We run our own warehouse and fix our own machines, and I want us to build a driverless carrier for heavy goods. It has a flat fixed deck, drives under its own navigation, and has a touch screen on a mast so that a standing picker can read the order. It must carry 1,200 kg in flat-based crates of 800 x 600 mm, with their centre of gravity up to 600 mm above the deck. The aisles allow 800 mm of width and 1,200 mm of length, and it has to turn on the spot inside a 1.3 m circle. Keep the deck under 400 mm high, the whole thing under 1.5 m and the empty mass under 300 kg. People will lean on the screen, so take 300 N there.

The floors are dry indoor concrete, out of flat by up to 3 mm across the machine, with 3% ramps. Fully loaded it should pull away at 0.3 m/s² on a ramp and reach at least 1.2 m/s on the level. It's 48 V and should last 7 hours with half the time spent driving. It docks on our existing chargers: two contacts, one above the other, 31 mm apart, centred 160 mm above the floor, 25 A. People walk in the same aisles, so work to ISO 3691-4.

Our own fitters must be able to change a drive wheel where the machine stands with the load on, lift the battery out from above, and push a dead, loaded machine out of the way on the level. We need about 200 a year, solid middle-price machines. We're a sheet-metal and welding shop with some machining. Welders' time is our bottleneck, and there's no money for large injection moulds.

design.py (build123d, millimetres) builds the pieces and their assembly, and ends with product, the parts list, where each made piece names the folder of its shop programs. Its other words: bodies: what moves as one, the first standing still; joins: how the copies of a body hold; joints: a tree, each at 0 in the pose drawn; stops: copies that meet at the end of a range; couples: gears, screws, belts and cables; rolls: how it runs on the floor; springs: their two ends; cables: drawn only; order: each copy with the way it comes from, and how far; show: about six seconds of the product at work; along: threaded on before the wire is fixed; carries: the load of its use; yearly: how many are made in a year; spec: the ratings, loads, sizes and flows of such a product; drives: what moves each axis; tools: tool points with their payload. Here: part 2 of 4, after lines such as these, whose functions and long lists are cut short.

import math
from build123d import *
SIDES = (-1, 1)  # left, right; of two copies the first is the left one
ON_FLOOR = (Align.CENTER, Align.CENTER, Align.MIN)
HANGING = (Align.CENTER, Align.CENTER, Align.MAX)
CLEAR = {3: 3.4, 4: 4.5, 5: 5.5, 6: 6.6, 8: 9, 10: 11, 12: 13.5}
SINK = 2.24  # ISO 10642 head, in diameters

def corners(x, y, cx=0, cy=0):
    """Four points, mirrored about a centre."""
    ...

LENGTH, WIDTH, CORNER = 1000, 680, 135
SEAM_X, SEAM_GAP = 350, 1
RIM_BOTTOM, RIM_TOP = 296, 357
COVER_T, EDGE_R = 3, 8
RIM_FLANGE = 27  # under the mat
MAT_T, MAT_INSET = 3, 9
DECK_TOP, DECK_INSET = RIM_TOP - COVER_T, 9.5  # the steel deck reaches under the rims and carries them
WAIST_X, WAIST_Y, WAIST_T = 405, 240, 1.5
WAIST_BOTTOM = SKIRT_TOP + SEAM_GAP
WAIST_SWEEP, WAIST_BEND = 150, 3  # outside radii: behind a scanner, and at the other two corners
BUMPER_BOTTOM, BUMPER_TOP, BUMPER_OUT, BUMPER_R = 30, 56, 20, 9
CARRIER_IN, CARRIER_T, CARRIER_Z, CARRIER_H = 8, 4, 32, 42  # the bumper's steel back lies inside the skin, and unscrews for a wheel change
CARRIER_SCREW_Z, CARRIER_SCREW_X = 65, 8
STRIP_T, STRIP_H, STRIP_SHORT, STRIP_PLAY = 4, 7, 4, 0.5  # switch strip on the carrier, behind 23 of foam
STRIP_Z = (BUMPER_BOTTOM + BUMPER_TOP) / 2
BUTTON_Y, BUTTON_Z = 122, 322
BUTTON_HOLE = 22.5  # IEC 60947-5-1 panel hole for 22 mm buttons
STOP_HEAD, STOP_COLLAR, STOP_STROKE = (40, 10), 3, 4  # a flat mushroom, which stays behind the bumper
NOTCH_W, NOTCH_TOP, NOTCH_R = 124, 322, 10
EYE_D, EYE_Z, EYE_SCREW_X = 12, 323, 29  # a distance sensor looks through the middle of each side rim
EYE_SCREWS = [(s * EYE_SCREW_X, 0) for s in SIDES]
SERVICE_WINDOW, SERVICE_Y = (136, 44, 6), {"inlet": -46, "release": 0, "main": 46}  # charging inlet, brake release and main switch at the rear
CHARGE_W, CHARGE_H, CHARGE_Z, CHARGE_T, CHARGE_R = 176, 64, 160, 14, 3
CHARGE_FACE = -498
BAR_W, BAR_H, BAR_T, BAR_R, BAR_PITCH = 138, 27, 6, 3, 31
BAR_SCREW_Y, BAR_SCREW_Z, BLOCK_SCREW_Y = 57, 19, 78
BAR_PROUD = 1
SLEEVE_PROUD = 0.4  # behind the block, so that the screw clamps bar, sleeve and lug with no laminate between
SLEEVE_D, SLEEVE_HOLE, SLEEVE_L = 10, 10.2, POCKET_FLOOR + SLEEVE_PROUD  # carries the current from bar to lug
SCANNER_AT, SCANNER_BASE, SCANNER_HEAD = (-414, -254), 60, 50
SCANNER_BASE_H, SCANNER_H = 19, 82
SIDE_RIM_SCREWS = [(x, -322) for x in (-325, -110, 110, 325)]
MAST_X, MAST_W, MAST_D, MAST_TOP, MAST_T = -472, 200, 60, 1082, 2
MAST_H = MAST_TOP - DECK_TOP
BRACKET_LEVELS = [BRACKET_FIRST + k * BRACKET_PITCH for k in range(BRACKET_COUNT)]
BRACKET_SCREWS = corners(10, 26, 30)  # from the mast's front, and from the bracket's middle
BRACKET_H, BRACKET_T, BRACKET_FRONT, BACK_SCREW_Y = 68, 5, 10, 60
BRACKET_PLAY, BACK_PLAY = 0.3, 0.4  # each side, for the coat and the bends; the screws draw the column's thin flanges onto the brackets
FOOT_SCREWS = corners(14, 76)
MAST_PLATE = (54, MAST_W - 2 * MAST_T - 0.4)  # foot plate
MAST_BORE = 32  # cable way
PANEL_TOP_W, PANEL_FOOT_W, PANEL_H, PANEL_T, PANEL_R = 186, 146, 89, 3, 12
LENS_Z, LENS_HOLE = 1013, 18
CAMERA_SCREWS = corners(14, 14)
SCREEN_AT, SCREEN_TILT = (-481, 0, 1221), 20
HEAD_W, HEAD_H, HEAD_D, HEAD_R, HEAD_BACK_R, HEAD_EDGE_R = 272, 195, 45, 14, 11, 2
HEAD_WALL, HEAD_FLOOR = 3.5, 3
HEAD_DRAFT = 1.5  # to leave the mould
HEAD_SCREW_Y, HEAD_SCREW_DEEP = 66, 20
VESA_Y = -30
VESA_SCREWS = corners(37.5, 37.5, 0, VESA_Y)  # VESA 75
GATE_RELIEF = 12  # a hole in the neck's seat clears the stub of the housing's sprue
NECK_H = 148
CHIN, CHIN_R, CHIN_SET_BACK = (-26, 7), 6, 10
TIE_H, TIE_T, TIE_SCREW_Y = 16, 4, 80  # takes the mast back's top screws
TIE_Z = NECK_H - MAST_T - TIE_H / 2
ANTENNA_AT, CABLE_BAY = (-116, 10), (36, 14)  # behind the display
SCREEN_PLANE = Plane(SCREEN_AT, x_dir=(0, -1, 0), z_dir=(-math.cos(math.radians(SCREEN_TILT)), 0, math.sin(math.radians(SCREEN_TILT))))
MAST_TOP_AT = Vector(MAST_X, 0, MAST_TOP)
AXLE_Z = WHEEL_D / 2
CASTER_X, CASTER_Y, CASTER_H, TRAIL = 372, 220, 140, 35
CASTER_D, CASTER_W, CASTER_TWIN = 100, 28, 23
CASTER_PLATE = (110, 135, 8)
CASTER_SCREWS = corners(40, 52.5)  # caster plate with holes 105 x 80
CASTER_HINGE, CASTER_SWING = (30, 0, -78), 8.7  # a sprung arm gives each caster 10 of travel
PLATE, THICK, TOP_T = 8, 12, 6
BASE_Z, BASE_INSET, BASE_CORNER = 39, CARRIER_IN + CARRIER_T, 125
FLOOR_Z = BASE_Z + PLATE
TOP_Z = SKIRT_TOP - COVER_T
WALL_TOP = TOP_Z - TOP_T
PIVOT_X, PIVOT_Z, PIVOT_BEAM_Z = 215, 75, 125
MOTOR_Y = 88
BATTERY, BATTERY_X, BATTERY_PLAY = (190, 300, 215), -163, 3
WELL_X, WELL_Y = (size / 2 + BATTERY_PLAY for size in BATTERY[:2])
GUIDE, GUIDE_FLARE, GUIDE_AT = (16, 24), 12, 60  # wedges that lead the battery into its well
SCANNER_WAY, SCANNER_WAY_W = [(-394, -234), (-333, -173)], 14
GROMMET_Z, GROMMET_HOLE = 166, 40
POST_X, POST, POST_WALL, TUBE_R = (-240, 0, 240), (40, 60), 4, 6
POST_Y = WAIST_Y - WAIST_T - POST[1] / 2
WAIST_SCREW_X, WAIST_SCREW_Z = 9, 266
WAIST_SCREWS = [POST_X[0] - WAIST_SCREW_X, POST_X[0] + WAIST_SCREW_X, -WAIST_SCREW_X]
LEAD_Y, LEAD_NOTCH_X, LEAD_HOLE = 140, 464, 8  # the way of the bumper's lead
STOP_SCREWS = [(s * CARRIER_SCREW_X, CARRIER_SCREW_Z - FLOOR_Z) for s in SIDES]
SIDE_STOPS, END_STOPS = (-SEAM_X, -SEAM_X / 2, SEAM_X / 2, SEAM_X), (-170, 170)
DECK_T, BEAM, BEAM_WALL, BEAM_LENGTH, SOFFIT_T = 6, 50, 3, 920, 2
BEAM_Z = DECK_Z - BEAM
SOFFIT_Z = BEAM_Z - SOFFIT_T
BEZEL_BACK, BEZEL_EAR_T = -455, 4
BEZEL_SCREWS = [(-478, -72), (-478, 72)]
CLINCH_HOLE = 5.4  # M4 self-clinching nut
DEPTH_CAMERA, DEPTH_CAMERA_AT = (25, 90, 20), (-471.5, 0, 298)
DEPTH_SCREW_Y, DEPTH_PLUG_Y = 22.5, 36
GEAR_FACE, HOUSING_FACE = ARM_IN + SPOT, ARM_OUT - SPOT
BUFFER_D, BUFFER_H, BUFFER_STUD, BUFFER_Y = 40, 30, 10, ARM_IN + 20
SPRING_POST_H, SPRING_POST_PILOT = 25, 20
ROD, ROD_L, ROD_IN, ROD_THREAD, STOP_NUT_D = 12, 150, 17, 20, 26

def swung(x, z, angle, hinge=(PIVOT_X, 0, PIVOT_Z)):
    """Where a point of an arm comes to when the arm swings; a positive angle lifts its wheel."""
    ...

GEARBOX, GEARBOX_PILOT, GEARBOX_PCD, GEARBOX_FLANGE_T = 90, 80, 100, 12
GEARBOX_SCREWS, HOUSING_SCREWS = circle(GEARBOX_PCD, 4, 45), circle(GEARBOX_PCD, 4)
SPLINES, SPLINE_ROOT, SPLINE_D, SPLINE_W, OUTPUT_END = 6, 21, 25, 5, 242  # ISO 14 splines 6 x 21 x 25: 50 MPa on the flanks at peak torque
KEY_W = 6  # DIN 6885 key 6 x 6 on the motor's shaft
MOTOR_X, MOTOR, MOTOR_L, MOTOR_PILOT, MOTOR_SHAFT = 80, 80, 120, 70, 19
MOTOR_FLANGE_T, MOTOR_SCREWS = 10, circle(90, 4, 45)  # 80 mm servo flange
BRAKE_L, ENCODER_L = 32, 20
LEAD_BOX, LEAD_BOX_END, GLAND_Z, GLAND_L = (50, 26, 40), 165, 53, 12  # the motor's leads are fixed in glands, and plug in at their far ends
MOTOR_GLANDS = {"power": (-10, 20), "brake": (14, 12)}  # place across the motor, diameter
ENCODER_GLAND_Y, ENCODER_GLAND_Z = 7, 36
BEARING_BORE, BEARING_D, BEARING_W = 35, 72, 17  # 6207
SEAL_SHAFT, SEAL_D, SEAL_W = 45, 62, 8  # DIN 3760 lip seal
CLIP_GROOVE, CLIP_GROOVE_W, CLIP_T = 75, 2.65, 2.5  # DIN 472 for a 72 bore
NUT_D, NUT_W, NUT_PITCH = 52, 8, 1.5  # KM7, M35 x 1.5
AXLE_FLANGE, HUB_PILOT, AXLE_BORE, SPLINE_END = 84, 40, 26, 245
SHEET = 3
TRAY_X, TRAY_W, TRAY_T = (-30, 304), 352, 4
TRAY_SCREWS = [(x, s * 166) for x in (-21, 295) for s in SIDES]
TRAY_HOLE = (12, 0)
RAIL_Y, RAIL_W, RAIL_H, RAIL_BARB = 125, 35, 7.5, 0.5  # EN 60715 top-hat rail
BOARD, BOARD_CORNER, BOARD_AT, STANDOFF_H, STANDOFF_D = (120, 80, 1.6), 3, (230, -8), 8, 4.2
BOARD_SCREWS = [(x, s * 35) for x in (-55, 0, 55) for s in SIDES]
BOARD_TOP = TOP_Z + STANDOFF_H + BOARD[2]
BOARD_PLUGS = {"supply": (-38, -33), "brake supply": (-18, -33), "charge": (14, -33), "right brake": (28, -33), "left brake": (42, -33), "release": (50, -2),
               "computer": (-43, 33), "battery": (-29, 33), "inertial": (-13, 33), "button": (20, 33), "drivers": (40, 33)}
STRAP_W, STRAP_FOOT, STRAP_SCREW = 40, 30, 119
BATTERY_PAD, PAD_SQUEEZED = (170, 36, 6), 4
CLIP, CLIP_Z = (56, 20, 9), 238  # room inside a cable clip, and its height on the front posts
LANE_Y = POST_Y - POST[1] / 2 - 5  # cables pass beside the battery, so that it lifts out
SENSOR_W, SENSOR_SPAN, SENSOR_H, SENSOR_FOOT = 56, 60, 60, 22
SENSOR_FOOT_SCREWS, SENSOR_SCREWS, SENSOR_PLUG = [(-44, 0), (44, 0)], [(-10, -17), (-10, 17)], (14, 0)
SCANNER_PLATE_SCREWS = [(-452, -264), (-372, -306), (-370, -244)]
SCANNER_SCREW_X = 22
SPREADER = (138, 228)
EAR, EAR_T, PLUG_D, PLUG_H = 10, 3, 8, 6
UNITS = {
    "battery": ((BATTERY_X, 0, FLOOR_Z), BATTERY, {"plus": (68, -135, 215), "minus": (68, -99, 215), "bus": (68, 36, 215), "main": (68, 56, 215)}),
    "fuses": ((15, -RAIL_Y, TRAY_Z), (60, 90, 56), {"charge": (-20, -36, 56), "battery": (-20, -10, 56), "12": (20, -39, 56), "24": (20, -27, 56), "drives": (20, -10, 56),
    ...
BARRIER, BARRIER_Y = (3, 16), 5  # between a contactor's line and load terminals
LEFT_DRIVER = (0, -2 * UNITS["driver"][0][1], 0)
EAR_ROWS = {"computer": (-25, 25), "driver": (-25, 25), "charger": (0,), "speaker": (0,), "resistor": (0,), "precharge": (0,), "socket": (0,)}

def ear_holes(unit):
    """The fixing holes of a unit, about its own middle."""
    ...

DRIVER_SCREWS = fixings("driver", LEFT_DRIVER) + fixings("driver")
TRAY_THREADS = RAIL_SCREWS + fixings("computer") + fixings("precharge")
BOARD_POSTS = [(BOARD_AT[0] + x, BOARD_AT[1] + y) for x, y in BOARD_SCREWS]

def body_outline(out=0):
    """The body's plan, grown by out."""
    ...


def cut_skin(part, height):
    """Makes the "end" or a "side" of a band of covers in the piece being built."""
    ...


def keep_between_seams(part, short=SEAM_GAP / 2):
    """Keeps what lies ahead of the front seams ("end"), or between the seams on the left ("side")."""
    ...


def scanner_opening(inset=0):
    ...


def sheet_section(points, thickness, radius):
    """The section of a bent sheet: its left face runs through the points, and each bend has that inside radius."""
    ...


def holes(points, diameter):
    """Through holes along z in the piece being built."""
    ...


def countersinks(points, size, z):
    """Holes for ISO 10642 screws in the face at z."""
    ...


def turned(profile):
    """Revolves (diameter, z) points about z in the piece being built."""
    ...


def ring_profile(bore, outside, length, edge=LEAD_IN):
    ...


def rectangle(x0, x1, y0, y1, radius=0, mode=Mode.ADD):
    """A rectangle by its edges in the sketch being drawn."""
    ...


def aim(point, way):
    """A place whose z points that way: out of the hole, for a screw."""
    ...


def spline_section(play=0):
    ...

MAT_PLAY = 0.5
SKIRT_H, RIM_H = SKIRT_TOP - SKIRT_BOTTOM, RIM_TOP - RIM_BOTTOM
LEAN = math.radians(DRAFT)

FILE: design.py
EYE_FACE = Plane((0, (EYE_Z - RIM_BOTTOM) * math.tan(LEAN) - WIDTH / 2, EYE_Z - RIM_BOTTOM), x_dir=(1, 0, 0), z_dir=(0, -math.cos(LEAN), math.sin(LEAN)))
EYE_HOLES = [((0, 0), EYE_D + 0.5), *[(point, CLEAR[3]) for point in EYE_SCREWS]]


def make_side_rim():
    with BuildPart() as rim:
        cut_skin("side", RIM_H)
        extrude(body_outline(-RIM_FLANGE), amount=RIM_H, mode=Mode.SUBTRACT)
        countersinks(SIDE_RIM_SCREWS, 3, RIM_H)
        for point, diameter in EYE_HOLES:
            with Locations(EYE_FACE.location * Pos(point)):
                Hole(diameter / 2, 2 * COVER_T)
    return rim.part


WAIST_H = SOFFIT_Z - SEAM_GAP - WAIST_BOTTOM
WAIST_PLAN = [(-SEAM_GAP / 2, -WAIST_Y), (-WAIST_X, -WAIST_Y), (-WAIST_X, WAIST_Y), (-SEAM_GAP / 2, WAIST_Y)]


def make_waist_wall():
    with BuildPart() as wall:
        with BuildSketch():
            with BuildLine():
                FilletPolyline(*WAIST_PLAN, radius=[WAIST_SWEEP, WAIST_BEND])
                offset(amount=WAIST_T, side=Side.RIGHT)
            make_face()
        extrude(amount=WAIST_H)
        with Locations(*[aim((x, 0, WAIST_SCREW_Z - WAIST_BOTTOM), (0, 1, 0)) for x in WAIST_SCREWS]):
            Hole((CLEAR[4] + 0.5) / 2)
    return wall.part


BUMPER_H = BUMPER_TOP - BUMPER_BOTTOM


def bumper_room():
    """What the bumper leaves free: the room of the body, and the chamber of the switch strip."""
    with BuildPart() as room:
        extrude(body_outline(-CARRIER_IN), amount=BUMPER_H)
        with BuildSketch(Plane.XY.offset(BUMPER_H / 2)):
            add(body_outline(STRIP_T + STRIP_PLAY - CARRIER_IN))
        extrude(amount=STRIP_H / 2 + STRIP_PLAY, both=True)
    return room.part


def cut_bumper(part):
    """Makes the "end" or a "side" of the bumper loop in the piece being built."""
    loop = extrude(body_outline(BUMPER_OUT), amount=BUMPER_H)
    fillet(loop.edges().filter_by(Axis.Z, reverse=True), BUMPER_R)
    add(bumper_room(), mode=Mode.SUBTRACT)
    keep_between_seams(part)


def make_end_bumper():
    with BuildPart() as bumper:
        cut_bumper("end")
    return bumper.part


def make_side_bumper():
    with BuildPart() as bumper:
        cut_bumper("side")
    return bumper.part


CARRIER_X, CARRIER_Y, CARRIER_R = LENGTH / 2 - CARRIER_IN, WIDTH / 2 - CARRIER_IN, CORNER - BASE_INSET
CARRIER_PLAN = [(-SEAM_X - SEAM_GAP / 2, -CARRIER_Y), (-CARRIER_X, -CARRIER_Y), (-CARRIER_X, CARRIER_Y), (-SEAM_X - SEAM_GAP / 2, CARRIER_Y)]
CARRIER_ROW = CARRIER_SCREW_Z - CARRIER_Z
END_CARRIER_HOLES = [*[((-SEAM_X - CARRIER_SCREW_X, s * CARRIER_Y, CARRIER_ROW), (0, s, 0), CLEAR[6]) for s in SIDES],
                     *[((-CARRIER_X, y + across, CARRIER_ROW), (-1, 0, 0), CLEAR[6]) for y in END_STOPS for across, _ in STOP_SCREWS],
                     ((-CARRIER_X, -LEAD_Y, STRIP_Z - CARRIER_Z), (-1, 0, 0), LEAD_HOLE)]


def make_end_carrier():
    with BuildPart() as carrier:
        extrude(sheet_section(CARRIER_PLAN, CARRIER_T, CARRIER_R), amount=CARRIER_H, dir=(0, 0, 1))
        for point, way, diameter in END_CARRIER_HOLES:
            with Locations(aim(point, way)):
                Hole(diameter / 2, 2 * CARRIER_T)
    return carrier.part


def make_side_carrier():
    with BuildPart() as carrier:
        with BuildSketch():
            rectangle(SEAM_GAP / 2 - SEAM_X, SEAM_X - SEAM_GAP / 2, 0, CARRIER_H)
        extrude(amount=CARRIER_T)
        holes([(x + along, CARRIER_ROW) for x in SIDE_STOPS for along, _ in STOP_SCREWS if abs(x + along) < SEAM_X], CLEAR[6])
    return carrier.part


BEZEL_RECESS, BEZEL_WINDOW, BEZEL_WINDOW_Z = 12, (86, 12), 306


def make_camera_bezel():
    width, height = NOTCH_W - 1, NOTCH_TOP - RIM_BOTTOM - 0.5
    with BuildPart() as bezel:
        with BuildSketch(Plane.YZ.offset(0.6)):
            RectangleRounded(width, 2 * height, NOTCH_R - 0.5)
        extrude(amount=BEZEL_BACK + LENGTH / 2 - 0.6)
        split(bisect_by=Plane.XY)
        with BuildSketch(Plane.YZ.offset(0.6)):
            RectangleRounded(width - 4, 2 * height - 4, NOTCH_R - 2.5)
        with BuildSketch(Plane.YZ.offset(0.6 + BEZEL_RECESS)):
            RectangleRounded(width - 22, 2 * height - 8, NOTCH_R - 4)
        loft(mode=Mode.SUBTRACT)
        x, _, z = Vector(DEPTH_CAMERA_AT) - Vector(-LENGTH / 2, 0, RIM_BOTTOM)
        with Locations((x - 0.2, 0, z)):
            Box(DEPTH_CAMERA[0] + 0.4, DEPTH_CAMERA[1] + 1, BEAM, align=ON_FLOOR, mode=Mode.SUBTRACT)
        with BuildSketch(Plane.YZ), Locations((0, BEZEL_WINDOW_Z - RIM_BOTTOM)):
            SlotOverall(*BEZEL_WINDOW)
        extrude(amount=x, mode=Mode.SUBTRACT)
        with BuildSketch(Plane.YZ.offset(x)):
            with Locations(*[(s * DEPTH_SCREW_Y, z + DEPTH_CAMERA[2] / 2) for s in SIDES]):
                Circle(CLEAR[3] / 2)
            with Locations((DEPTH_PLUG_Y, z + DEPTH_CAMERA[2] / 2)):
                Circle(6)
        extrude(amount=BEAM, mode=Mode.SUBTRACT)
        ears = [(u + LENGTH / 2, v) for u, v in BEZEL_SCREWS]
        with BuildSketch(Plane.XY.offset(BEAM_Z - RIM_BOTTOM)):
            for u, v in ears:
                rectangle(u - 9, u + 14, v - 12, v + 12, 1)
        extrude(amount=BEZEL_EAR_T)
        holes(ears, CLEAR[4])
    return bezel.part


BAR_CENTRES = [(0, s * BAR_PITCH / 2) for s in SIDES]
BAR_SCREWS = corners(BAR_SCREW_Y, BAR_SCREW_Z)
BAR_HOLES = [(s * BAR_SCREW_Y, BAR_SCREW_Z - BAR_PITCH / 2) for s in SIDES]
BLOCK_SCREWS = [(s * BLOCK_SCREW_Y, 0) for s in SIDES]
BAR_POCKET = (BAR_W + 0.6, BAR_H + 0.6, BAR_R + 0.3)


def make_charging_block():
    with BuildPart() as block:
        with BuildSketch():
            RectangleRounded(CHARGE_W, CHARGE_H, CHARGE_R)
        extrude(amount=CHARGE_T)
        with BuildSketch(Plane.XY.offset(CHARGE_T)), Locations(*BAR_CENTRES):
            RectangleRounded(*BAR_POCKET)
        extrude(amount=BAR_PROUD - BAR_T, mode=Mode.SUBTRACT)
        holes(BAR_SCREWS[:2], CLEAR[6])
        holes(BAR_SCREWS[2:], SLEEVE_HOLE)
        countersinks(BLOCK_SCREWS, 5, CHARGE_T)
    return block.part


def make_charging_bar():
    with BuildPart() as bar:
        with BuildSketch():
            RectangleRounded(BAR_W, BAR_H, BAR_R)
        extrude(amount=BAR_T)
        countersinks(BAR_HOLES, 6, BAR_T)
    return bar.part


def make_contact_sleeve():
    with BuildPart() as sleeve:
        Cylinder(SLEEVE_D / 2, SLEEVE_L, align=ON_FLOOR)
        holes([(0, 0)], CLEAR[6])
    return sleeve.part


def make_service_panel():
    with BuildPart() as panel:
        with BuildSketch():
            RectangleRounded(CHARGE_W, CHARGE_H, CHARGE_R)
        extrude(amount=SHEET)
        holes([(y, 0) for y in SERVICE_Y.values()], BUTTON_HOLE)
        holes(BLOCK_SCREWS, CLEAR[5])
    return panel.part


# Mast

COLUMN_PLAN = [(MAST_D, -MAST_W / 2), (0, -MAST_W / 2), (0, MAST_W / 2), (MAST_D, MAST_W / 2)]
INSIDE_Y, BACK_X = MAST_W / 2 - MAST_T, MAST_D - MAST_T
BRACKET_Y = INSIDE_Y - BRACKET_PLAY
BRACKET_PLAN = [(BRACKET_FRONT, BRACKET_Y), (BACK_X, BRACKET_Y), (BACK_X, -BRACKET_Y), (BRACKET_FRONT, -BRACKET_Y)]
BACK_FOOT, BACK_TOP = RIM_TOP + MAT_T + MAT_PLAY - DECK_TOP, MAST_H + NECK_H - MAST_T - 0.5
BACK_SCREWS = [(s * BACK_SCREW_Y, z) for z in BRACKET_LEVELS for s in SIDES] + [(s * TIE_SCREW_Y, MAST_H + TIE_Z) for s in SIDES]


def make_mast_column():
    with BuildPart() as column:
        extrude(sheet_section(COLUMN_PLAN, MAST_T, MAST_T), amount=MAST_H, dir=(0, 0, 1))
        with Locations(*[aim((x, 0, level + z), (0, 1, 0)) for level in BRACKET_LEVELS for x, z in BRACKET_SCREWS]):
            Hole(CLEAR[5] / 2)
        with BuildSketch(Plane.YZ), Locations((0, LENS_Z - DECK_TOP)):
            Circle(LENS_HOLE / 2)
            with Locations(*CAMERA_SCREWS):
                Circle(STANDOFF_D / 2)
        extrude(amount=MAST_T, mode=Mode.SUBTRACT)
    return column.part


def make_mast_back():
    with BuildPart() as back:
        with BuildSketch():
            rectangle(BACK_PLAY - BRACKET_Y, BRACKET_Y - BACK_PLAY, BACK_FOOT, BACK_TOP, 1)
        extrude(amount=MAST_T)
        holes(BACK_SCREWS, CLEAR[4])
    return back.part


def make_mast_bracket():
    with BuildPart() as bracket:
        extrude(sheet_section(BRACKET_PLAN, BRACKET_T, BRACKET_T), amount=BRACKET_H / 2, both=True)
        with Locations(*[aim((x, 0, z), (0, 1, 0)) for x, z in BRACKET_SCREWS]):
            Hole(2.5)
        with Locations(*[aim((BACK_X, s * BACK_SCREW_Y, 0), (1, 0, 0)) for s in SIDES]):
            Hole(2)
    return bracket.part


def make_mast_foot():
    with BuildPart() as foot:
        with BuildSketch():
            RectangleRounded(*MAST_PLATE, 3)
        extrude(amount=THICK)
        holes(FOOT_SCREWS, CLEAR[8])
        holes([(0, 0)], MAST_BORE)
    return foot.part


def make_camera_panel():
    with BuildPart() as panel:
        with BuildSketch() as outline:
            Polygon((-PANEL_FOOT_W / 2, -PANEL_H), (PANEL_FOOT_W / 2, -PANEL_H), (PANEL_TOP_W / 2, -1), (-PANEL_TOP_W / 2, -1), align=None)
            fillet(outline.vertices().group_by(Axis.Y)[0], PANEL_R)
            fillet(outline.vertices().group_by(Axis.Y)[-1], 1.5)
        extrude(amount=PANEL_T)
        holes([(0, LENS_Z - MAST_TOP)], LENS_HOLE)
    return panel.part


def beside_screen(up, out):
    """A point of the screen's middle section, as (x, z) from the mast's top front edge."""
    point = SCREEN_PLANE.from_local_coords((0, up, out)) - MAST_TOP_AT
    return point.X, point.Z


SEAT_FOOT, CHIN_TOP = beside_screen(-HEAD_H / 2, -HEAD_D), beside_screen(-HEAD_H / 2, -CHIN_SET_BACK)
SEAT_TOP = (SEAT_FOOT[0] + (NECK_H - SEAT_FOOT[1]) * math.tan(math.radians(SCREEN_TILT)), NECK_H)
CHIN_PLAN = [(0, 0), CHIN, beside_screen(-HEAD_H / 2 - 1, -CHIN_SET_BACK)]
SEAT_PLAN = [SEAT_FOOT, SEAT_TOP, (MAST_D, NECK_H)]
SEAT_FACE = Plane(SCREEN_PLANE.origin - MAST_TOP_AT, SCREEN_PLANE.x_dir, SCREEN_PLANE.z_dir).offset(-HEAD_D)


def make_neck_cheek():
    with BuildPart() as cheek:
        with BuildSketch() as outline:
            Polygon((0, 0), (MAST_D, 0), (MAST_D, NECK_H), SEAT_TOP, SEAT_FOOT, CHIN_TOP, CHIN, align=None)
            fillet(outline.vertices().sort_by_distance(CHIN)[0], CHIN_R)
            fillet(outline.vertices().sort_by_distance(SEAT_TOP)[0], 2 * MAST_T)
        extrude(amount=MAST_T)
    return cheek.part


def make_neck_chin():
    with BuildPart() as chin:
        extrude(Plane.XZ * sheet_section(CHIN_PLAN, MAST_T, CHIN_R - MAST_T), amount=INSIDE_Y, both=True)
    return chin.part


def make_neck_seat():
    with BuildPart() as seat:
        extrude(Plane.XZ * sheet_section(SEAT_PLAN, MAST_T, MAST_T), amount=INSIDE_Y, both=True)
        with Locations(*[SEAT_FACE.location * Pos(x, y) for x, y in VESA_SCREWS]):
            Hole(CLEAR[4] / 2, MAST_T)
        with Locations(SEAT_FACE.location * Pos(0, VESA_Y)):
            Hole(MAST_BORE / 2, MAST_T)
        with Locations(SEAT_FACE):
            Hole(GATE_RELIEF / 2, MAST_T)
    return seat.part


TIE_SCREWS = [(s * TIE_SCREW_Y, 0) for s in SIDES]


def make_neck_tie():
    with BuildPart() as tie:
        with BuildSketch():
            Rectangle(2 * INSIDE_Y, TIE_H)
        extrude(amount=TIE_T)
        holes(TIE_SCREWS, 4)
    return tie.part


HEAD_SCREW_X = HEAD_W / 2 - HEAD_SCREW_DEEP * math.tan(math.radians(HEAD_DRAFT))
HEAD_SCREWS = [aim((x, y, -HEAD_SCREW_DEEP), (x, 0, 0)) for x, y in corners(HEAD_SCREW_X, HEAD_SCREW_Y)]


def head_block(inset, depth):
    """The screen housing's outer form, or with an inset what lies in it."""
    with BuildPart() as block:
        with BuildSketch():
            RectangleRounded(HEAD_W - 2 * inset, HEAD_H - 2 * inset, HEAD_R - inset)
        extrude(amount=depth, dir=(0, 0, -1), taper=HEAD_DRAFT)
    return block.part


def screen_room():
    with BuildPart() as room:
        add(head_block(HEAD_WALL, HEAD_D - HEAD_FLOOR))
        fillet(room.edges().group_by(Axis.Z)[0], HEAD_BACK_R - HEAD_WALL)
    return room.part


def screen_moulding():
    """The screen housing before its sides are drilled."""
    with BuildPart() as moulding:
        add(head_block(0, HEAD_D))
        fillet(moulding.edges().group_by(Axis.Z)[0], HEAD_BACK_R)
        fillet(moulding.edges().group_by(Axis.Z)[-1], HEAD_EDGE_R)
        add(screen_room(), mode=Mode.SUBTRACT)
        holes(VESA_SCREWS, CLEAR[4])
        holes([(0, VESA_Y)], MAST_BORE + 2)
    return moulding.part


def make_screen_housing():
    with BuildPart() as housing:
        add(screen_moulding())
        with Locations(*HEAD_SCREWS):
            CounterSinkHole(CLEAR[3] / 2, SINK * 3 / 2, 2 * HEAD_WALL, counter_sink_angle=90)
    return housing.part


# Carriers of the electrics


def make_tray():
    with BuildPart() as tray:
        with BuildSketch():
            rectangle(*TRAY_X, -TRAY_W / 2, TRAY_W / 2, 5)
        extrude(amount=TRAY_T)
        holes(TRAY_SCREWS, CLEAR[4])
        holes(TRAY_THREADS, 4)
        holes(BOARD_POSTS, STANDOFF_D)
        holes([TRAY_HOLE], GROMMET_HOLE)
    return tray.part


def make_heat_spreader():
    with BuildPart() as spreader:
        with BuildSketch():
            RectangleRounded(*SPREADER, 4)
        extrude(amount=SHEET)
        holes([(x - UNITS["driver"][0][0], y) for x, y in DRIVER_SCREWS], CLEAR[4])
    return spreader.part


def hat(span, height, foot):
    """The upper face of a hat section that stands on y = 0, by the room under it."""
    x, y = span / 2 + SHEET, height + SHEET
    return [(-x - foot, SHEET), (-x, SHEET), (-x, y), (x, y), (x, SHEET), (x + foot, SHEET)]


STRAP_Z = FLOOR_Z + BATTERY[2] + PAD_SQUEEZED
STRAP = hat(2 * WELL_X, STRAP_Z - TOP_Z, STRAP_FOOT - SHEET)
SENSOR_HAT = hat(SENSOR_SPAN - 2 * SHEET, SENSOR_H, SENSOR_FOOT + 2)


def make_battery_strap():
    with BuildPart() as strap:
        extrude(Plane.XZ * sheet_section(STRAP, SHEET, SHEET), amount=STRAP_W / 2, both=True)
        holes([(s * STRAP_SCREW, 0) for s in SIDES], CLEAR[6])
    return strap.part


def make_sensor_bracket():
    with BuildPart() as bracket:
        extrude(Plane.XZ * sheet_section(SENSOR_HAT, SHEET, SHEET), amount=SENSOR_W / 2, both=True)
        holes(SENSOR_FOOT_SCREWS, CLINCH_HOLE)
        holes(SENSOR_SCREWS, CLEAR[3])
        holes([SENSOR_PLUG], PLUG_D + 2)
    return bracket.part


SCANNER_SCREWS = [(SCANNER_AT[0] + s * SCANNER_SCREW_X, SCANNER_AT[1]) for s in SIDES]


def make_scanner_plate():
    with BuildPart() as plate:
        extrude(scanner_opening(1), amount=SHEET)
        holes(SCANNER_PLATE_SCREWS, CLEAR[4])
        holes(SCANNER_WAY[:1], PLUG_D + 4)
        with Locations(*[aim((x, y, 0), (0, 0, -1)) for x, y in SCANNER_SCREWS]):
            CounterSinkHole(CLEAR[3] / 2, SINK * 3 / 2, counter_sink_angle=90)
    return plate.part


def make_interface_board():
    with BuildPart() as board:
        with BuildSketch():
            RectangleRounded(*BOARD[:2], BOARD_CORNER)
        extrude(amount=BOARD[2])
        holes(BOARD_SCREWS, 3.2)
    return board.part


# Bought: fasteners, to ISO 4762, ISO 7380, ISO 10642, ISO 7040 and ISO 7089

CAP_HEAD = {3: 5.5, 4: 7, 5: 8.5, 6: 10, 8: 13, 10: 16}
BUTTON_HEAD = {3: 5.7, 4: 7.6, 5: 9.5, 6: 10.5}
CAP_KEY = {3: 2.5, 4: 3, 5: 4, 6: 5, 8: 6, 10: 8}
LOW_KEY = {3: 2, 4: 2.5, 5: 3, 6: 4, 8: 5}


def finish_screw(head, size, length, key, depth):
    """Turns the head's profile with a shank, and sinks the key's socket, in the piece being built."""
    top = head[-1][1]
    turned([(0, -length), (size - 1, -length), (size, 0.5 - length), *head, (0, top)])
    with BuildSketch(Plane.XY.offset(top)) as socket:
        RegularPolygon(key / 2, 6, major_radius=False)
    extrude(socket.sketch, amount=-depth, mode=Mode.SUBTRACT)


def make_cap_screw(size, length):
    d = CAP_HEAD[size]
    with BuildPart() as screw:
        finish_screw([(size, 0), (d, 0), (d, 0.9 * size), (0.9 * d, size)], size, length, CAP_KEY[size], 0.55 * size)
    return screw.part


def make_button_screw(size, length):
    d, h = BUTTON_HEAD[size], 0.55 * size
    with BuildPart() as screw:
        finish_screw([(size, 0), (d, 0), (d, 0.15 * h), (0.9 * d, 0.4 * h), (0.43 * d, h)], size, length, LOW_KEY[size], 0.6 * h)
    return screw.part


def make_countersunk_screw(size, length):
    with BuildPart() as screw:
        finish_screw([(size, (1 - SINK) * size / 2), (SINK * size, 0)], size, length, LOW_KEY[size], 0.44 * size)
    return screw.part


def make_nut(size, flats, height):
    with BuildPart() as nut:
        with BuildSketch():
            RegularPolygon(flats / 2, 6, major_radius=False)
            Circle(size / 2, mode=Mode.SUBTRACT)
        extrude(amount=height)
    return nut.part


def make_nyloc_nut(size, flats, height, collar):
    """A nut with a nylon insert."""
    with BuildPart() as nut:
        add(make_nut(size, flats, height))
        with BuildSketch(Plane.XY.offset(height)):
            Circle(0.45 * flats)
            Circle(size / 2, mode=Mode.SUBTRACT)
        extrude(amount=collar)
    return nut.part


def make_flange_nut(size, flats, flange, height):
    """A self-locking nut to DIN 6926."""
    with BuildPart() as nut:
        add(make_nyloc_nut(size, flats, height - 3, 3))
        turned([(size, 0), (flange, 0), (flange, 1.8), (flats, 3.5), (size, 3.5)])
    return nut.part


def make_rod(size, length):
    with BuildPart() as rod:
        Cylinder(size / 2, length, align=HANGING)
        chamfer(rod.edges().sort_by(Axis.Z)[0], 0.6)
    return rod.part


def make_sleeve(bore, outside, length):
    """A washer or a clinch standoff."""
    with BuildPart() as sleeve:
        with BuildSketch():
            Circle(outside / 2)
            Circle(bore / 2, mode=Mode.SUBTRACT)
        extrude(amount=length)
    return sleeve.part


def make_clinch_nut():
    with BuildPart() as nut:
        turned([(4, -0.9), (CLINCH_HOLE, -0.9), (CLINCH_HOLE, 0), (7.9, 0), (7.9, 2), (4, 2)])
    return nut.part


def make_grommet(hole, wall):
    """Its barb catches behind the wall."""
    with BuildPart() as grommet:
        turned([(hole - 6, -wall - 3), (hole - 2, -wall - 3), (hole + 1.4, -wall - 0.5), (hole + 1.4, -wall), (hole, -wall), (hole, 0), (hole + 6, 0), (hole + 6, 1.5),
                (hole - 4, 1.5), (hole - 6, 0.5)])
    return grommet.part


def make_cable_clip():
    length, width, depth = CLIP
    with BuildPart() as clip:
        with BuildSketch(Plane.XZ):
            rectangle(-length / 2 - 1, length / 2 + 1, 0, depth + 2, 2)
            rectangle(-length / 2, length / 2, 1, depth + 1, 1, Mode.SUBTRACT)
            rectangle(length / 2 - 4, length / 2 - 2, 2, depth + 2, mode=Mode.SUBTRACT)
        extrude(amount=width / 2, both=True)
    return clip.part


def make_battery_pad():
    with BuildPart() as pad:
        Box(*BATTERY_PAD, align=HANGING)
    return pad.part


# Bought: drive units, bearings and casters

GEAR_CROSS = MOTOR_Y - GEAR_FACE  # where the motor's axis crosses the axle, from the gearbox's face
OUTPUT_NECK = 30


def gearbox_inlet(x):
    return Plane((x, 0, GEAR_CROSS), x_dir=(0, 0, 1), z_dir=(1, 0, 0))


def make_gearbox_case():
    with BuildPart() as case:
        with BuildSketch():
            RectangleRounded(GEARBOX, GEARBOX, 6)
        extrude(amount=-GEARBOX_FLANGE_T)
        Cylinder(GEARBOX_PILOT / 2 - 0.01, 4, align=ON_FLOOR)
        Cylinder(GEARBOX / 2 - 3, -GEAR_CROSS, align=HANGING)
        with BuildSketch(Plane.XY.offset(GEAR_CROSS)):
            RectangleRounded(GEARBOX, GEARBOX, 8)
        extrude(amount=GEARBOX / 2, both=True)
        with BuildSketch(gearbox_inlet(MOTOR_X)):
            RectangleRounded(MOTOR, MOTOR, 4)
        extrude(amount=-MOTOR_X / 2)
        with Locations((0, 0, 4)):
            Hole(OUTPUT_NECK / 2 + 0.05, 30)
        with Locations((0, 0, -19.5)):
            Cylinder(30.5, 41, align=HANGING, mode=Mode.SUBTRACT)
            Cylinder(8.05, -GEAR_CROSS - 19.5, align=HANGING, mode=Mode.SUBTRACT)
        with Locations((0, 0, GEAR_CROSS)):
            Box(44, 44, 44, mode=Mode.SUBTRACT)
        with Locations(gearbox_inlet(MOTOR_X)):
            Hole(MOTOR_PILOT / 2, 4)
            Hole(19, MOTOR_X / 2 + 0.5)
            Hole(8.05, MOTOR_X)
            with Locations(*MOTOR_SCREWS):
                Hole(3, 14)
        with Locations(*GEARBOX_SCREWS):
            Hole(4, GEARBOX_FLANGE_T)
    return case.part


def make_gearbox_output():
    with BuildPart() as output:
        turned([(0, GEAR_CROSS + 10), (20, GEAR_CROSS + 10), (40, GEAR_CROSS + 20), (16, GEAR_CROSS + 20), (16, -60), (60, -60), (60, -20), (OUTPUT_NECK, -20), (OUTPUT_NECK, 5), (0, 5)])
        extrude(spline_section(), amount=OUTPUT_END - GEAR_FACE)
    return output.part


def make_gearbox_input():
    with BuildPart() as pinion:
        turned([(0, 11 - MOTOR_X), (20, 11 - MOTOR_X), (40, 21 - MOTOR_X), (16, 21 - MOTOR_X), (16, -40), (36, -40), (36, -6), (MOTOR_SHAFT, -6), (MOTOR_SHAFT, -35), (0, -35)])
        Box(MOTOR_SHAFT / 2 + 2.8, KEY_W, 35, align=(Align.MIN, Align.CENTER, Align.MAX), mode=Mode.SUBTRACT)
    return pinion.part


def make_motor_stator():
    with BuildPart() as stator:
        with BuildSketch():
            RectangleRounded(MOTOR, MOTOR, 4)
        extrude(amount=MOTOR_L)
        with BuildSketch(Plane.XY.offset(MOTOR_FLANGE_T)), Locations(*corners(MOTOR / 2, MOTOR / 2)):
            RectangleRounded(30, 30, 6)
        extrude(amount=MOTOR_L, mode=Mode.SUBTRACT)
        Cylinder(MOTOR_PILOT / 2 - 0.01, 3, align=HANGING)
        with Locations((0, MOTOR / 2, LEAD_BOX_END - MOTOR_X)):
            Box(*LEAD_BOX, align=(Align.CENTER, Align.MIN, Align.MAX))
        for across, diameter in MOTOR_GLANDS.values():
            with Locations((across, GLAND_Z, LEAD_BOX_END - MOTOR_X)):
                Cylinder(diameter / 2, GLAND_L, align=ON_FLOOR)
        turned_room = [(0, -3), (20.1, -3), (20.1, 12.5), (42, 12.5), (42, MOTOR_L - 12.5), (12.1, MOTOR_L - 12.5), (12.1, MOTOR_L), (0, MOTOR_L)]
        with BuildPart(mode=Mode.SUBTRACT):
            turned(turned_room)
        holes(MOTOR_SCREWS, CLEAR[6])
    return stator.part


def make_motor_rotor():
    """Shaft, magnets, brake disc and code disc."""
    disc, code = MOTOR_L + 6, MOTOR_L + BRAKE_L + 8
    with BuildPart() as rotor:
        turned([(0, -35), (MOTOR_SHAFT - 1, -35), (MOTOR_SHAFT, -34.5), (MOTOR_SHAFT, -4), (20, -4), (20, 13), (41, 13), (41, MOTOR_L - 13), (12, MOTOR_L - 13),
                (12, disc), (56, disc), (56, disc + 5), (12, disc + 5), (12, code), (32, code), (32, code + 1), (0, code + 1)])
        with BuildSketch(Plane.YZ), Locations((0, -20)):
            SlotOverall(25, KEY_W, rotation=90)
        extrude(amount=MOTOR_SHAFT / 2 + 2.5)
    return rotor.part


def make_motor_brake():
    with BuildPart() as brake:
        turned([(12.4, 0), (76, 0), (76, BRAKE_L - 2), (72, BRAKE_L), (12.4, BRAKE_L), (12.4, 11.3), (57, 11.3), (57, 5.7), (12.4, 5.7)])
    return brake.part


def make_motor_encoder():
    with BuildPart() as encoder:
        turned([(12.4, 0), (52, 0), (52, ENCODER_L - 3), (46, ENCODER_L), (0, ENCODER_L), (0, 10), (34, 10), (34, 7), (12.4, 7)])
        with Locations(*[aim((s * ENCODER_GLAND_Y, ENCODER_GLAND_Z, ENCODER_L / 2), (0, 1, 0)) for s in SIDES]):
            Cylinder(5, GLAND_L + 4, align=HANGING)
    return encoder.part


def make_bearing_inner_ring():
    with BuildPart() as ring:
        turned(ring_profile(BEARING_BORE, 47, BEARING_W, 0.8))
    return ring.part

def make_bearing_outer_ring():
    """With its balls and seals."""
    w = BEARING_W
    with BuildPart() as ring:
        turned([(47.1, 0.6), (60, 0.6), (60, 0), (BEARING_D - 1.6, 0), (BEARING_D, 0.8), (BEARING_D, w - 0.8), (BEARING_D - 1.6, w), (60, w), (60, w - 0.6), (47.1, w - 0.6)])
    return ring.part


def make_lip_seal():
    with BuildPart() as seal:
        turned([(SEAL_D - 1, 0), (SEAL_D + 0.3, 0.5), (SEAL_D + 0.3, SEAL_W), (SEAL_SHAFT + 2, SEAL_W), (SEAL_SHAFT - 0.4, 2.5), (SEAL_SHAFT + 2, 1), (SEAL_SHAFT + 4, 1),
                (SEAL_SHAFT + 5, SEAL_W - 2), (SEAL_D - 4, SEAL_W - 2), (SEAL_D - 4, 0)])
    return seal.part


def make_circlip():
    with BuildPart() as clip:
        with BuildSketch():
            Circle(CLIP_GROOVE / 2)
            with Locations((1.2, 0)):
                Circle(CLIP_GROOVE / 2 - 5.2, mode=Mode.SUBTRACT)
            rectangle(0, CLIP_GROOVE, -8, 8, mode=Mode.SUBTRACT)
        extrude(amount=CLIP_T)
    return clip.part


def make_lock_nut():
    with BuildPart() as nut:
        turned([(BEARING_BORE, 0), (NUT_D, 0), (NUT_D, NUT_W - 2), (44, NUT_W), (BEARING_BORE, NUT_W)])
        with PolarLocations(NUT_D / 2, 4):
            Box(4, 5, 2 * NUT_W, mode=Mode.SUBTRACT)
    return nut.part


def make_hub_plug():
    with BuildPart() as plug:
        turned([(0, 1.5), (0, 0), (AXLE_BORE - 5, 0), (AXLE_BORE - 5, -8), (AXLE_BORE - 1, -8), (AXLE_BORE + 0.6, -6), (AXLE_BORE + 0.6, -3), (AXLE_BORE - 0.4, 0),
                (AXLE_BORE + 4, 0), (AXLE_BORE + 3, 1.5)])
    return plug.part


def make_buffer():
    with BuildPart() as buffer:
        turned([(0, -BUFFER_STUD), (8, -BUFFER_STUD), (8, 0), (BUFFER_D, 0), (BUFFER_D, BUFFER_H - 1), (BUFFER_D - 2, BUFFER_H), (0, BUFFER_H)])
    return buffer.part


CASTER_AXLE = (-TRAIL, 0, CASTER_D / 2 - CASTER_H)
FORK_HEAD, FORK_GAP, FORK_CHEEK, HINGE_PIN = -26, CASTER_TWIN - CASTER_W / 2, 8, 12
CASTER_ARM_TOP = CASTER_HINGE[2] + HINGE_PIN
CASTER_SPRING, CASTER_PRELOAD = (36, 16), 0.7


def make_caster_plate():
    with BuildPart() as plate:
        with BuildSketch():
            RectangleRounded(*CASTER_PLATE[:2], 10)
        extrude(amount=-CASTER_PLATE[2])
        turned([(0, -6), (90, -6), (90, -20), (60.2, -20), (60.2, -15), (72.2, -15), (72.2, -9), (0, -9)])
        holes(CASTER_SCREWS, CLEAR[10])
    return plate.part


def make_caster_fork():
    """The web between its cheeks stops the arm both ways."""
    x, _, z = CASTER_HINGE
    heel = (x + HINGE_PIN * math.tan(math.radians(CASTER_SWING / 2)), CASTER_ARM_TOP)
    with BuildPart() as fork:
        turned([(0, FORK_HEAD), (84, FORK_HEAD), (88, -24), (88, -20.1), (60, -20.1), (60, -14.9), (72, -14.9), (72, -9.1), (0, -9.1)])
        with BuildSketch(*[Plane.XZ.offset(s * (FORK_GAP + FORK_CHEEK / 2)) for s in SIDES]) as cheeks:
            Polygon((8, FORK_HEAD), (x - 11, z - HINGE_PIN), (x + HINGE_PIN, z - HINGE_PIN), (38, FORK_HEAD), align=None)
            fillet(cheeks.vertices().group_by(Axis.Y)[0], 8)
        extrude(amount=FORK_CHEEK / 2, both=True)
        with BuildSketch(Plane.XZ):
            Polygon((4, FORK_HEAD), swung(2, CASTER_ARM_TOP, CASTER_SWING, CASTER_HINGE), heel, (40, CASTER_ARM_TOP), (38, FORK_HEAD), align=None)
        extrude(amount=FORK_GAP, both=True)
        with Locations(aim(CASTER_HINGE, (0, 1, 0))):
            Cylinder(HINGE_PIN / 2, 2 * (FORK_GAP + FORK_CHEEK + 2))
    return fork.part


def make_caster_arm():
    x, _, z = CASTER_AXLE
    nose, reach = CASTER_HINGE[0] + HINGE_PIN, CASTER_TWIN + CASTER_W / 2
    with BuildPart() as arm:
        with BuildSketch(Plane.XZ) as web:
            Polygon((x - 20, CASTER_ARM_TOP), (x - 20, z - 20), (x + 20, z - 20), (nose, CASTER_HINGE[2] - HINGE_PIN), (nose, CASTER_ARM_TOP), align=None)
            fillet(web.vertices().filter_by_position(Axis.Y, z - 21, z + 1), 10)
        extrude(amount=FORK_GAP - 0.3, both=True)
        with Locations(aim(CASTER_AXLE, (0, 1, 0))):
            Cylinder(10, 2 * reach)
            with Locations(*[(0, 0, s * (reach - 1.9)) for s in SIDES]):
                Cylinder(14, 3.8)
        with Locations(aim(CASTER_HINGE, (0, 1, 0))):
            Hole(HINGE_PIN / 2 + 0.05)
    return arm.part


def make_caster_spring():
    with BuildPart() as spring, Locations((-22, 0, FORK_HEAD)):
        Box(*CASTER_SPRING, FORK_HEAD - CASTER_ARM_TOP + CASTER_PRELOAD, align=HANGING)
    return spring.part


def make_caster_wheel():
    with BuildPart() as wheel:
        Cylinder(CASTER_D / 2, CASTER_W)
        fillet(wheel.edges().filter_by(GeomType.CIRCLE), 4)
        with Locations((0, 0, CASTER_W / 2)):
            CounterBoreHole(10.05, 36, 4)
    return wheel.part


# Bought: sensors and controls


def make_scanner():
    with BuildPart() as scanner:
        with BuildSketch():
            RectangleRounded(SCANNER_BASE, SCANNER_BASE, 10)
        extrude(amount=SCANNER_BASE_H)
        fillet(scanner.edges().group_by(Axis.Z)[-1], 2.5)
        turned([(0, SCANNER_BASE_H), (SCANNER_HEAD + 4, SCANNER_BASE_H), (SCANNER_HEAD, SCANNER_BASE_H + 5), (SCANNER_HEAD, SCANNER_H - 2), (SCANNER_HEAD - 4, SCANNER_H), (0, SCANNER_H)])
        with Locations(Vector(SCANNER_WAY[0]) - Vector(SCANNER_AT)):
            Cylinder(PLUG_D / 2 + 1, SHEET + TOP_T - 0.4, align=HANGING)
        with Locations(*[(s * SCANNER_SCREW_X, 0) for s in SIDES]):
            Hole(1.5, 7)
    return scanner.part


def make_depth_camera():
    depth, width, height = DEPTH_CAMERA
    with BuildPart() as camera:
        with BuildSketch(Plane.YZ), Locations((0, height / 2)):
            RectangleRounded(width, height, 6)
        extrude(amount=depth / 2, both=True)
        with Locations(*[aim((depth / 2, s * DEPTH_SCREW_Y, height / 2), (1, 0, 0)) for s in SIDES]):
            Hole(1.5, 6)
    return camera.part


def make_mast_camera():
    with BuildPart() as camera:
        with BuildSketch():
            RectangleRounded(36, 36, 2)
        extrude(amount=1.6)
        Cylinder(LENS_HOLE / 2 - 0.5, STANDOFF_H + PANEL_T - 0.5, align=HANGING)
        Cylinder(PLUG_D / 2, 1.6 + PLUG_H, align=ON_FLOOR)
        holes(CAMERA_SCREWS, 3.2)
    return camera.part


def make_floor_camera():
    with BuildPart() as camera:
        with BuildSketch():
            RectangleRounded(44, 44, 4)
        extrude(amount=-34)
        Cylinder(14, 50, align=HANGING)
        with Locations(SENSOR_PLUG):
            Cylinder(PLUG_D / 2, SHEET + PLUG_H, align=ON_FLOOR)
        with Locations(*SENSOR_SCREWS):
            Hole(1.5, 8)
    return camera.part


INERTIAL_H = 14


def make_inertial_sensor():
    with BuildPart() as sensor:
        Box(24, 24, INERTIAL_H, align=ON_FLOOR)
        Box(24, 44, EAR_T, align=ON_FLOOR)
        Cylinder(PLUG_D / 2, INERTIAL_H + PLUG_H, align=ON_FLOOR)
        holes([(0, y) for _, y in SENSOR_SCREWS], CLEAR[3])
    return sensor.part


DISPLAY_INSET, DISPLAY_BACK, DISPLAY_HUMP = HEAD_WALL + 0.2, HEAD_FLOOR - HEAD_D, (200, 160)


def make_display():
    with BuildPart() as display:
        add(head_block(DISPLAY_INSET, 26))
        with BuildSketch(Plane.XY.offset(DISPLAY_BACK)):
            RectangleRounded(*DISPLAY_HUMP, 10)
        extrude(amount=20)
        with BuildSketch(Plane.XY.offset(DISPLAY_BACK)):
            rectangle(-DISPLAY_HUMP[0], CABLE_BAY[0] / 2, VESA_Y - CABLE_BAY[0] / 2, VESA_Y + CABLE_BAY[0] / 2, 4)
        extrude(amount=CABLE_BAY[1], mode=Mode.SUBTRACT)
        with Locations(*[(x, y, DISPLAY_BACK) for x, y in VESA_SCREWS]):
            Hole(2, 11)
        with Locations(*HEAD_SCREWS):
            Hole(1.5, DISPLAY_INSET + 8)
    return display.part


STOP_BACK, POWER_BACK, BUTTON_THREAD = 45, 35, 14


def panel_body(back):
    """The part of a control that lies behind its panel."""
    return [(0, -back), (20, -back), (20, -BUTTON_THREAD), (22, -BUTTON_THREAD), (22, 0)]


def make_stop_switch():
    with BuildPart() as switch:
        turned([*panel_body(STOP_BACK), (30, 0), (30, STOP_COLLAR - 1), (28, STOP_COLLAR), (0, STOP_COLLAR)])
    return switch.part


def make_stop_button():
    with BuildPart() as button:
        Cylinder(STOP_HEAD[0] / 2, STOP_HEAD[1], align=ON_FLOOR)
        fillet(button.edges().group_by(Axis.Z)[-1], 6)
        Cylinder(11, STOP_STROKE, align=HANGING)
    return button.part


def make_power_button():
    with BuildPart() as button:
        turned([*panel_body(POWER_BACK), (31, 0), (31, 1), (28, 3), (21, 3), (21, 2), (19, 2), (19, 3), (0, 3)])
    return button.part


def make_release_button():
    with BuildPart() as button:
        turned([*panel_body(STOP_BACK), (30, 0), (30, 8), (27, 10), (22, 10), (22, 12), (0, 12)])
    return button.part


def make_main_switch():
    with BuildPart() as switch:
        turned([*panel_body(STOP_BACK), (30, 0), (30, 8), (27, 10), (0, 10)])
        with BuildSketch():
            SlotOverall(28, 8, rotation=90)
        extrude(amount=22)
    return switch.part


def make_charging_inlet():
    """With its cap on."""
    with BuildPart() as inlet:
        turned([*panel_body(STOP_BACK), (30, 0), (30, 3), (24, 3), (24, 5), (29, 5), (29, 14), (26, 16), (0, 16)])
    return inlet.part


EYE_CASE = (2 * EYE_SCREW_X + 10, 20, 14)


def make_side_sensor():
    with BuildPart() as sensor:
        with BuildSketch():
            RectangleRounded(*EYE_CASE[:2], 3)
        extrude(amount=-EYE_CASE[2])
        with Locations(*EYE_SCREWS):
            Hole(1.5, 7)
        turned([(0, -EYE_CASE[2] - PLUG_H), (PLUG_D, -EYE_CASE[2] - PLUG_H), (PLUG_D, -1), (EYE_D, -1), (EYE_D, COVER_T), (EYE_D - 2, COVER_T + 0.5), (0, COVER_T + 0.5)])
    return sensor.part


def make_antenna():
    with BuildPart() as antenna:
        Box(14, 44, 1, align=ON_FLOOR)
        with Locations((0, -17)):
            Box(8, 8, 4, align=ON_FLOOR)
    return antenna.part


def make_switch_strip(part):
    with BuildPart() as strip:
        extrude(body_outline(STRIP_T - CARRIER_IN), amount=STRIP_H)
        extrude(body_outline(-CARRIER_IN), amount=STRIP_H, mode=Mode.SUBTRACT)
        keep_between_seams(part, STRIP_SHORT)
    return strip.part


# Bought: electrical units


def socket_way(unit, port):
    """The way that a terminal faces."""
    (length, width, height), (x, y, z) = UNITS[unit][1], UNITS[unit][2][port]
    return Vector(0, 0, 1) if z == height else Vector(0, y, 0).normalized() if abs(y) == width / 2 else Vector(x, 0, 0).normalized()


def build_case(unit, rail=False, fins=()):
    """A unit's case with its terminals, its ears or its rail clip, and grooves between fins, in the piece being built."""
    _, (length, width, height), ports = UNITS[unit]
    with BuildSketch(Plane.XY.offset(SHEET * rail)) as plan:
        RectangleRounded(length, width, 3)
    extrude(plan.sketch, amount=height - SHEET * rail)
    for x0, x1, y in fins:
        with Locations(((x0 + x1) / 2, y, height)):
            Box(x1 - x0, 5, 16, mode=Mode.SUBTRACT)
    with Locations(*[aim(point, socket_way(unit, port)) for port, point in ports.items()]):
        Cylinder(PLUG_D / 2, PLUG_H, align=ON_FLOOR)
    if rail:
        with Locations((0, 0, RAIL_H)):
            Box(length, RAIL_W, 1, align=HANGING, mode=Mode.SUBTRACT)
            Box(length, RAIL_W - 2 * RAIL_BARB, RAIL_H, align=HANGING, mode=Mode.SUBTRACT)
        with Locations(*[(0, s * (RAIL_W / 2 + 2.2), 0) for s in SIDES]):  # frees the two catches
            Box(length, 2, 22, align=ON_FLOOR, mode=Mode.SUBTRACT)
    if unit in EAR_ROWS:
        Box(length + 2 * EAR, min(width - 6, 2 * EAR_ROWS[unit][-1] + 24), EAR_T, align=ON_FLOOR)
        holes(ear_holes(unit), CLEAR[4])


def make_unit(unit, rail=False, fins=()):
    with BuildPart() as case:
        build_case(unit, rail, fins)
    return case.part


def make_drive_contactor():
    length, _, height = UNITS["contactor"][1]
    with BuildPart() as contactor:
        build_case("contactor", rail=True)
        with Locations((0, BARRIER_Y, height)):
            Box(length - 10, *BARRIER, align=ON_FLOOR)
    return contactor.part


def make_battery():
    _, width, height = BATTERY
    with BuildPart() as battery:
        build_case("battery")
        with Locations(*[(-20, s * (width / 2 - 40), height) for s in SIDES]):  # handles
            Box(110, 44, 60, mode=Mode.SUBTRACT)
            Box(110, 14, 8, align=HANGING)
    return battery.part


def make_rail(span, screws):
    half = [(12.5, 1), (12.5, RAIL_H), (RAIL_W / 2, RAIL_H), (RAIL_W / 2, RAIL_H - 1), (13.5, RAIL_H - 1), (13.5, 0)]
    with BuildPart() as rail:
        with BuildSketch(Plane.YZ.offset(span[0])):
            Polygon(*half[::-1], *[(-y, z) for y, z in half], align=None)
        extrude(amount=span[1] - span[0])
        holes([(x, 0) for x, _ in screws], CLEAR[4])
    return rail.part


LUG_T, LUG_REACH, LUG_L = 1.6, 12, 16


def make_cable_lug():
    with BuildPart() as lug:
        with BuildSketch():
            SlotCenterPoint((LUG_REACH / 2, 0), (LUG_REACH, 0), 12)
        extrude(amount=LUG_T)
        with Locations((LUG_REACH, 0)):
            Cylinder(3.5, LUG_L, align=ON_FLOOR)
        holes([(0, 0)], 6.4)
    return lug.part


def make_earthing_strap():
    with BuildPart() as strap:
        extrude(Plane.XZ * sheet_section([(-10, 0), (16, 0), (60, 2 - BASE_Z)], 2, 8), amount=10, both=True)
        holes([(0, 0)], CLEAR[4])
    return strap.part


# Places

UP, DOWN, AHEAD, ASTERN = (0, 0, 1), (0, 0, -1), (-1, 0, 0), (1, 0, 0)
TURNS = (Location(), Rot(0, 0, 180))  # front or left, then rear or right


def lengthwise(x, y, z, thickness):
    """For a plate that stands along the robot, with its middle at y."""
    return Plane((x, y + thickness / 2, z), x_dir=(1, 0, 0), z_dir=(0, -1, 0)).location


def crosswise(x, z, thickness):
    """For a plate that stands across the robot, with its middle at x."""
    return Plane((x - thickness / 2, 0, z), x_dir=(0, 1, 0), z_dir=(1, 0, 0)).location


def on_axle(side, out):
    """On the wheel's axle; z points outward."""
    return Plane((0, side * out, AXLE_Z), x_dir=(1, 0, 0), z_dir=(0, side, 0)).location


def on_pivot(side, out):
    """On the rocker's pivot; z points outward and y up."""
    return Plane((PIVOT_X, side * out, PIVOT_Z), x_dir=(-side, 0, 0), z_dir=(0, side, 0)).location


def on_motor(side, along=0, key=1):
    """On the motor's axis; z points to the rear."""
    return Plane((MOTOR_X + along, side * MOTOR_Y, AXLE_Z), x_dir=(0, key, 0), z_dir=ASTERN).location


def on_front(x, y, z):
    """Facing forward, with y up."""
    return Plane((x, y, z), x_dir=(0, -1, 0), z_dir=AHEAD).location


def on_rim(y, out=0):
    """On the leaning face of the front rim, at the buttons' height."""
    return aim((-LENGTH / 2 + (BUTTON_Z - RIM_BOTTOM) * math.tan(LEAN), y, BUTTON_Z), (-math.cos(LEAN), 0, math.sin(LEAN))) * Pos(0, 0, out)


def stands(unit, shift=(0, 0, 0)):
    return Pos(Vector(UNITS[unit][0]) + Vector(shift))


def spread(piece, place, points):
    """A copy at each of the points of a place's plane."""
    return [place * Pos(x, y) * piece for x, y in points]


def level(z):
    return Pos(0, 0, z)


def from_below(piece, z, points):
    return [aim((x, y, z), DOWN) * piece for x, y in points]


MAST = Pos(MAST_X, 0, DECK_TOP)
SCREEN = SCREEN_PLANE.location
CHARGE_BACK = CHARGE_FACE + CHARGE_T
BLOCK = on_front(CHARGE_BACK, 0, CHARGE_Z)
BAR_FACE = CHARGE_T + BAR_PROUD
SERVICE = TURNS[1] * BLOCK
CONTROLS = {name: SERVICE * Pos(y, 0, SHEET) for name, y in SERVICE_Y.items()}
EYES = [turn * level(RIM_BOTTOM) * EYE_FACE.location for turn in TURNS]
LUG_SEATS = [Plane((CHARGE_BACK + SLEEVE_PROUD, -BAR_SCREW_Y, CHARGE_Z + s * BAR_SCREW_Z), x_dir=(0, 1, 0), z_dir=ASTERN).location for s in SIDES]
WASHER_SEATS = [Pos(-SLEEVE_PROUD, 2 * BAR_SCREW_Y, 0) * seat for seat in LUG_SEATS]
MAST_CAMERA = Plane((MAST_X + STANDOFF_H, 0, LENS_Z), x_dir=(0, 1, 0), z_dir=ASTERN).location
ANTENNA = SCREEN * Pos(*ANTENNA_AT, DISPLAY_BACK)
SENSOR_TOP = FLOOR_Z + SENSOR_H + SHEET
STOP_SEATS = [*[lengthwise(x, BASE_INSET + PLATE / 2 - WIDTH / 2, FLOOR_Z, PLATE) for x in SIDE_STOPS], *[on_front(BASE_INSET + PLATE - LENGTH / 2, y, FLOOR_Z) for y in END_STOPS]]
GUIDE_SEATS = [Pos(BATTERY_X, 0, TOP_Z) * turn * quarter * lengthwise(reach, s * GUIDE_AT, 0, TOP_T)
               for turn in TURNS for quarter, reach in ((Location(), WELL_X), (Rot(0, 0, 90), WELL_Y)) for s in SIDES]
ROD_TOP = WALL_TOP - SPRING_POST_H + ROD_IN
WEB_X = MAST_X + BACK_X - BRACKET_T
CLIP_SEATS = [*[Plane((POST_X[0], s * (POST_Y - POST[1] / 2), CLIP_Z), x_dir=UP, z_dir=(0, -s, 0)).location for s in SIDES],
              *[on_front(WEB_X, 0, DECK_TOP + z) for z in BRACKET_LEVELS[1:3]]]


# Cables


def port(unit, name, shift=(0, 0, 0)):
    """The tip of a unit's terminal or socket."""
    return Vector(UNITS[unit][0]) + Vector(shift) + Vector(UNITS[unit][2][name]) + socket_way(unit, name) * PLUG_H


def header(name):
    """A plug on the interface board."""
    return Vector(BOARD_AT[0] + BOARD_PLUGS[name][0], BOARD_AT[1] + BOARD_PLUGS[name][1], BOARD_TOP + 1)


def above(point, z):
    return Vector(point.X, point.Y, z)


def cable(d, colour, *way, rocker=None):
    """A cable along straight runs with bends of over three diameters; with a rocker."""
    way = [Vector(p) for p in way]
    runs = [(b - a).normalized() for a, b in zip(way, way[1:])]
    through = [(way[0], runs[0])]
    for corner, before, after in zip(way[1:], runs, runs[1:]):
        reach = 3.1 * d * math.tan(math.radians(before.get_angle(after)) / 2)
        through += [(corner - before * reach, before), (corner + after * reach, after)]
    through.append((way[-1], runs[-1]))
    return {"d": d, "finish": f"{colour} rubber", "through": [[rocker if rocker and k < 3 else "frame", list(p), list(t)] for k, (p, t) in enumerate(through)]}


def arch(d, colour, start, z, end, *via):
    """A cable that rises from one terminal, runs level at z and drops onto the other."""
    return cable(d, colour, start, above(start, z), *[(x, y, z) for x, y in via], above(end, z), end)


def motor_cables(side):
    """Power, brake and the encoder's two leads pass one grommet."""
    name, shift = ("left", LEFT_DRIVER) if side < 0 else ("right", (0, 0, 0))
    rocker, y = f"{name} rocker", side * MOTOR_Y
    gland = {lead: Vector(LEAD_BOX_END + GLAND_L, y + across, AXLE_Z + GLAND_Z) for lead, (across, _) in MOTOR_GLANDS.items()}
    inner, outer = (Vector(MOTOR_X + MOTOR_L + BRAKE_L + ENCODER_L / 2, y + side * s * ENCODER_GLAND_Y, AXLE_Z + ENCODER_GLAND_Z) for s in SIDES)
    power, encoder, brake, speed = port("driver", "motor", shift), port("driver", "encoder", shift), header(f"{name} brake"), port("safety", f"{name} speed")
    low, high, lead_out = GROMMET_Z - 10, GROMMET_Z + 12, Vector(16, 0, 0)
    riser = [(322, 106, 304)] if side > 0 else [(322, -106, 252), (322, 80, 252), (322, 80, 297)]
    return [
        cable(9.5, "orange", gland["power"], gland["power"] + lead_out, (236, y, GROMMET_Z), (283, y, GROMMET_Z), above(power, GROMMET_Z), power, rocker=rocker),
        cable(4, "grey", gland["brake"], gland["brake"] + lead_out, (236, y, high), (311, y, high), (311, y, 234), (296, y / 2 - 16, 234), above(brake, 234), brake, rocker=rocker),
        cable(5, "green", inner, above(inner, low), (280, inner.Y, low), (324, inner.Y, low - 12), above(encoder, low - 22), encoder, rocker=rocker),
        cable(5, "green", outer, above(outer, low), (282, outer.Y, low), (322, side * 106, low), *riser, above(speed, riser[-1][2]), speed, rocker=rocker),
    ]


def scanner_cable(turn, z, *way):
    """From a scanner's plug, along its slot in the top plate, and up to the height z."""
    start, riser = ((turn * Pos(x, y, TOP_Z - TOP_T / 2)).position for x, y in SCANNER_WAY)
    return cable(5, "green", start + (riser - start).normalized() * (PLUG_D / 2 + 1), riser, above(riser, z), *way)


def lane(side, z, start, end):
    """The corners of a run through the clip beside the battery."""
    return (start, side * LANE_Y, z), (end, side * LANE_Y, z)


def climb(side, x, z, end):
    """From a lane up to the height z, and down onto a terminal."""
    return (x, side * LANE_Y, z), above(end, z), end
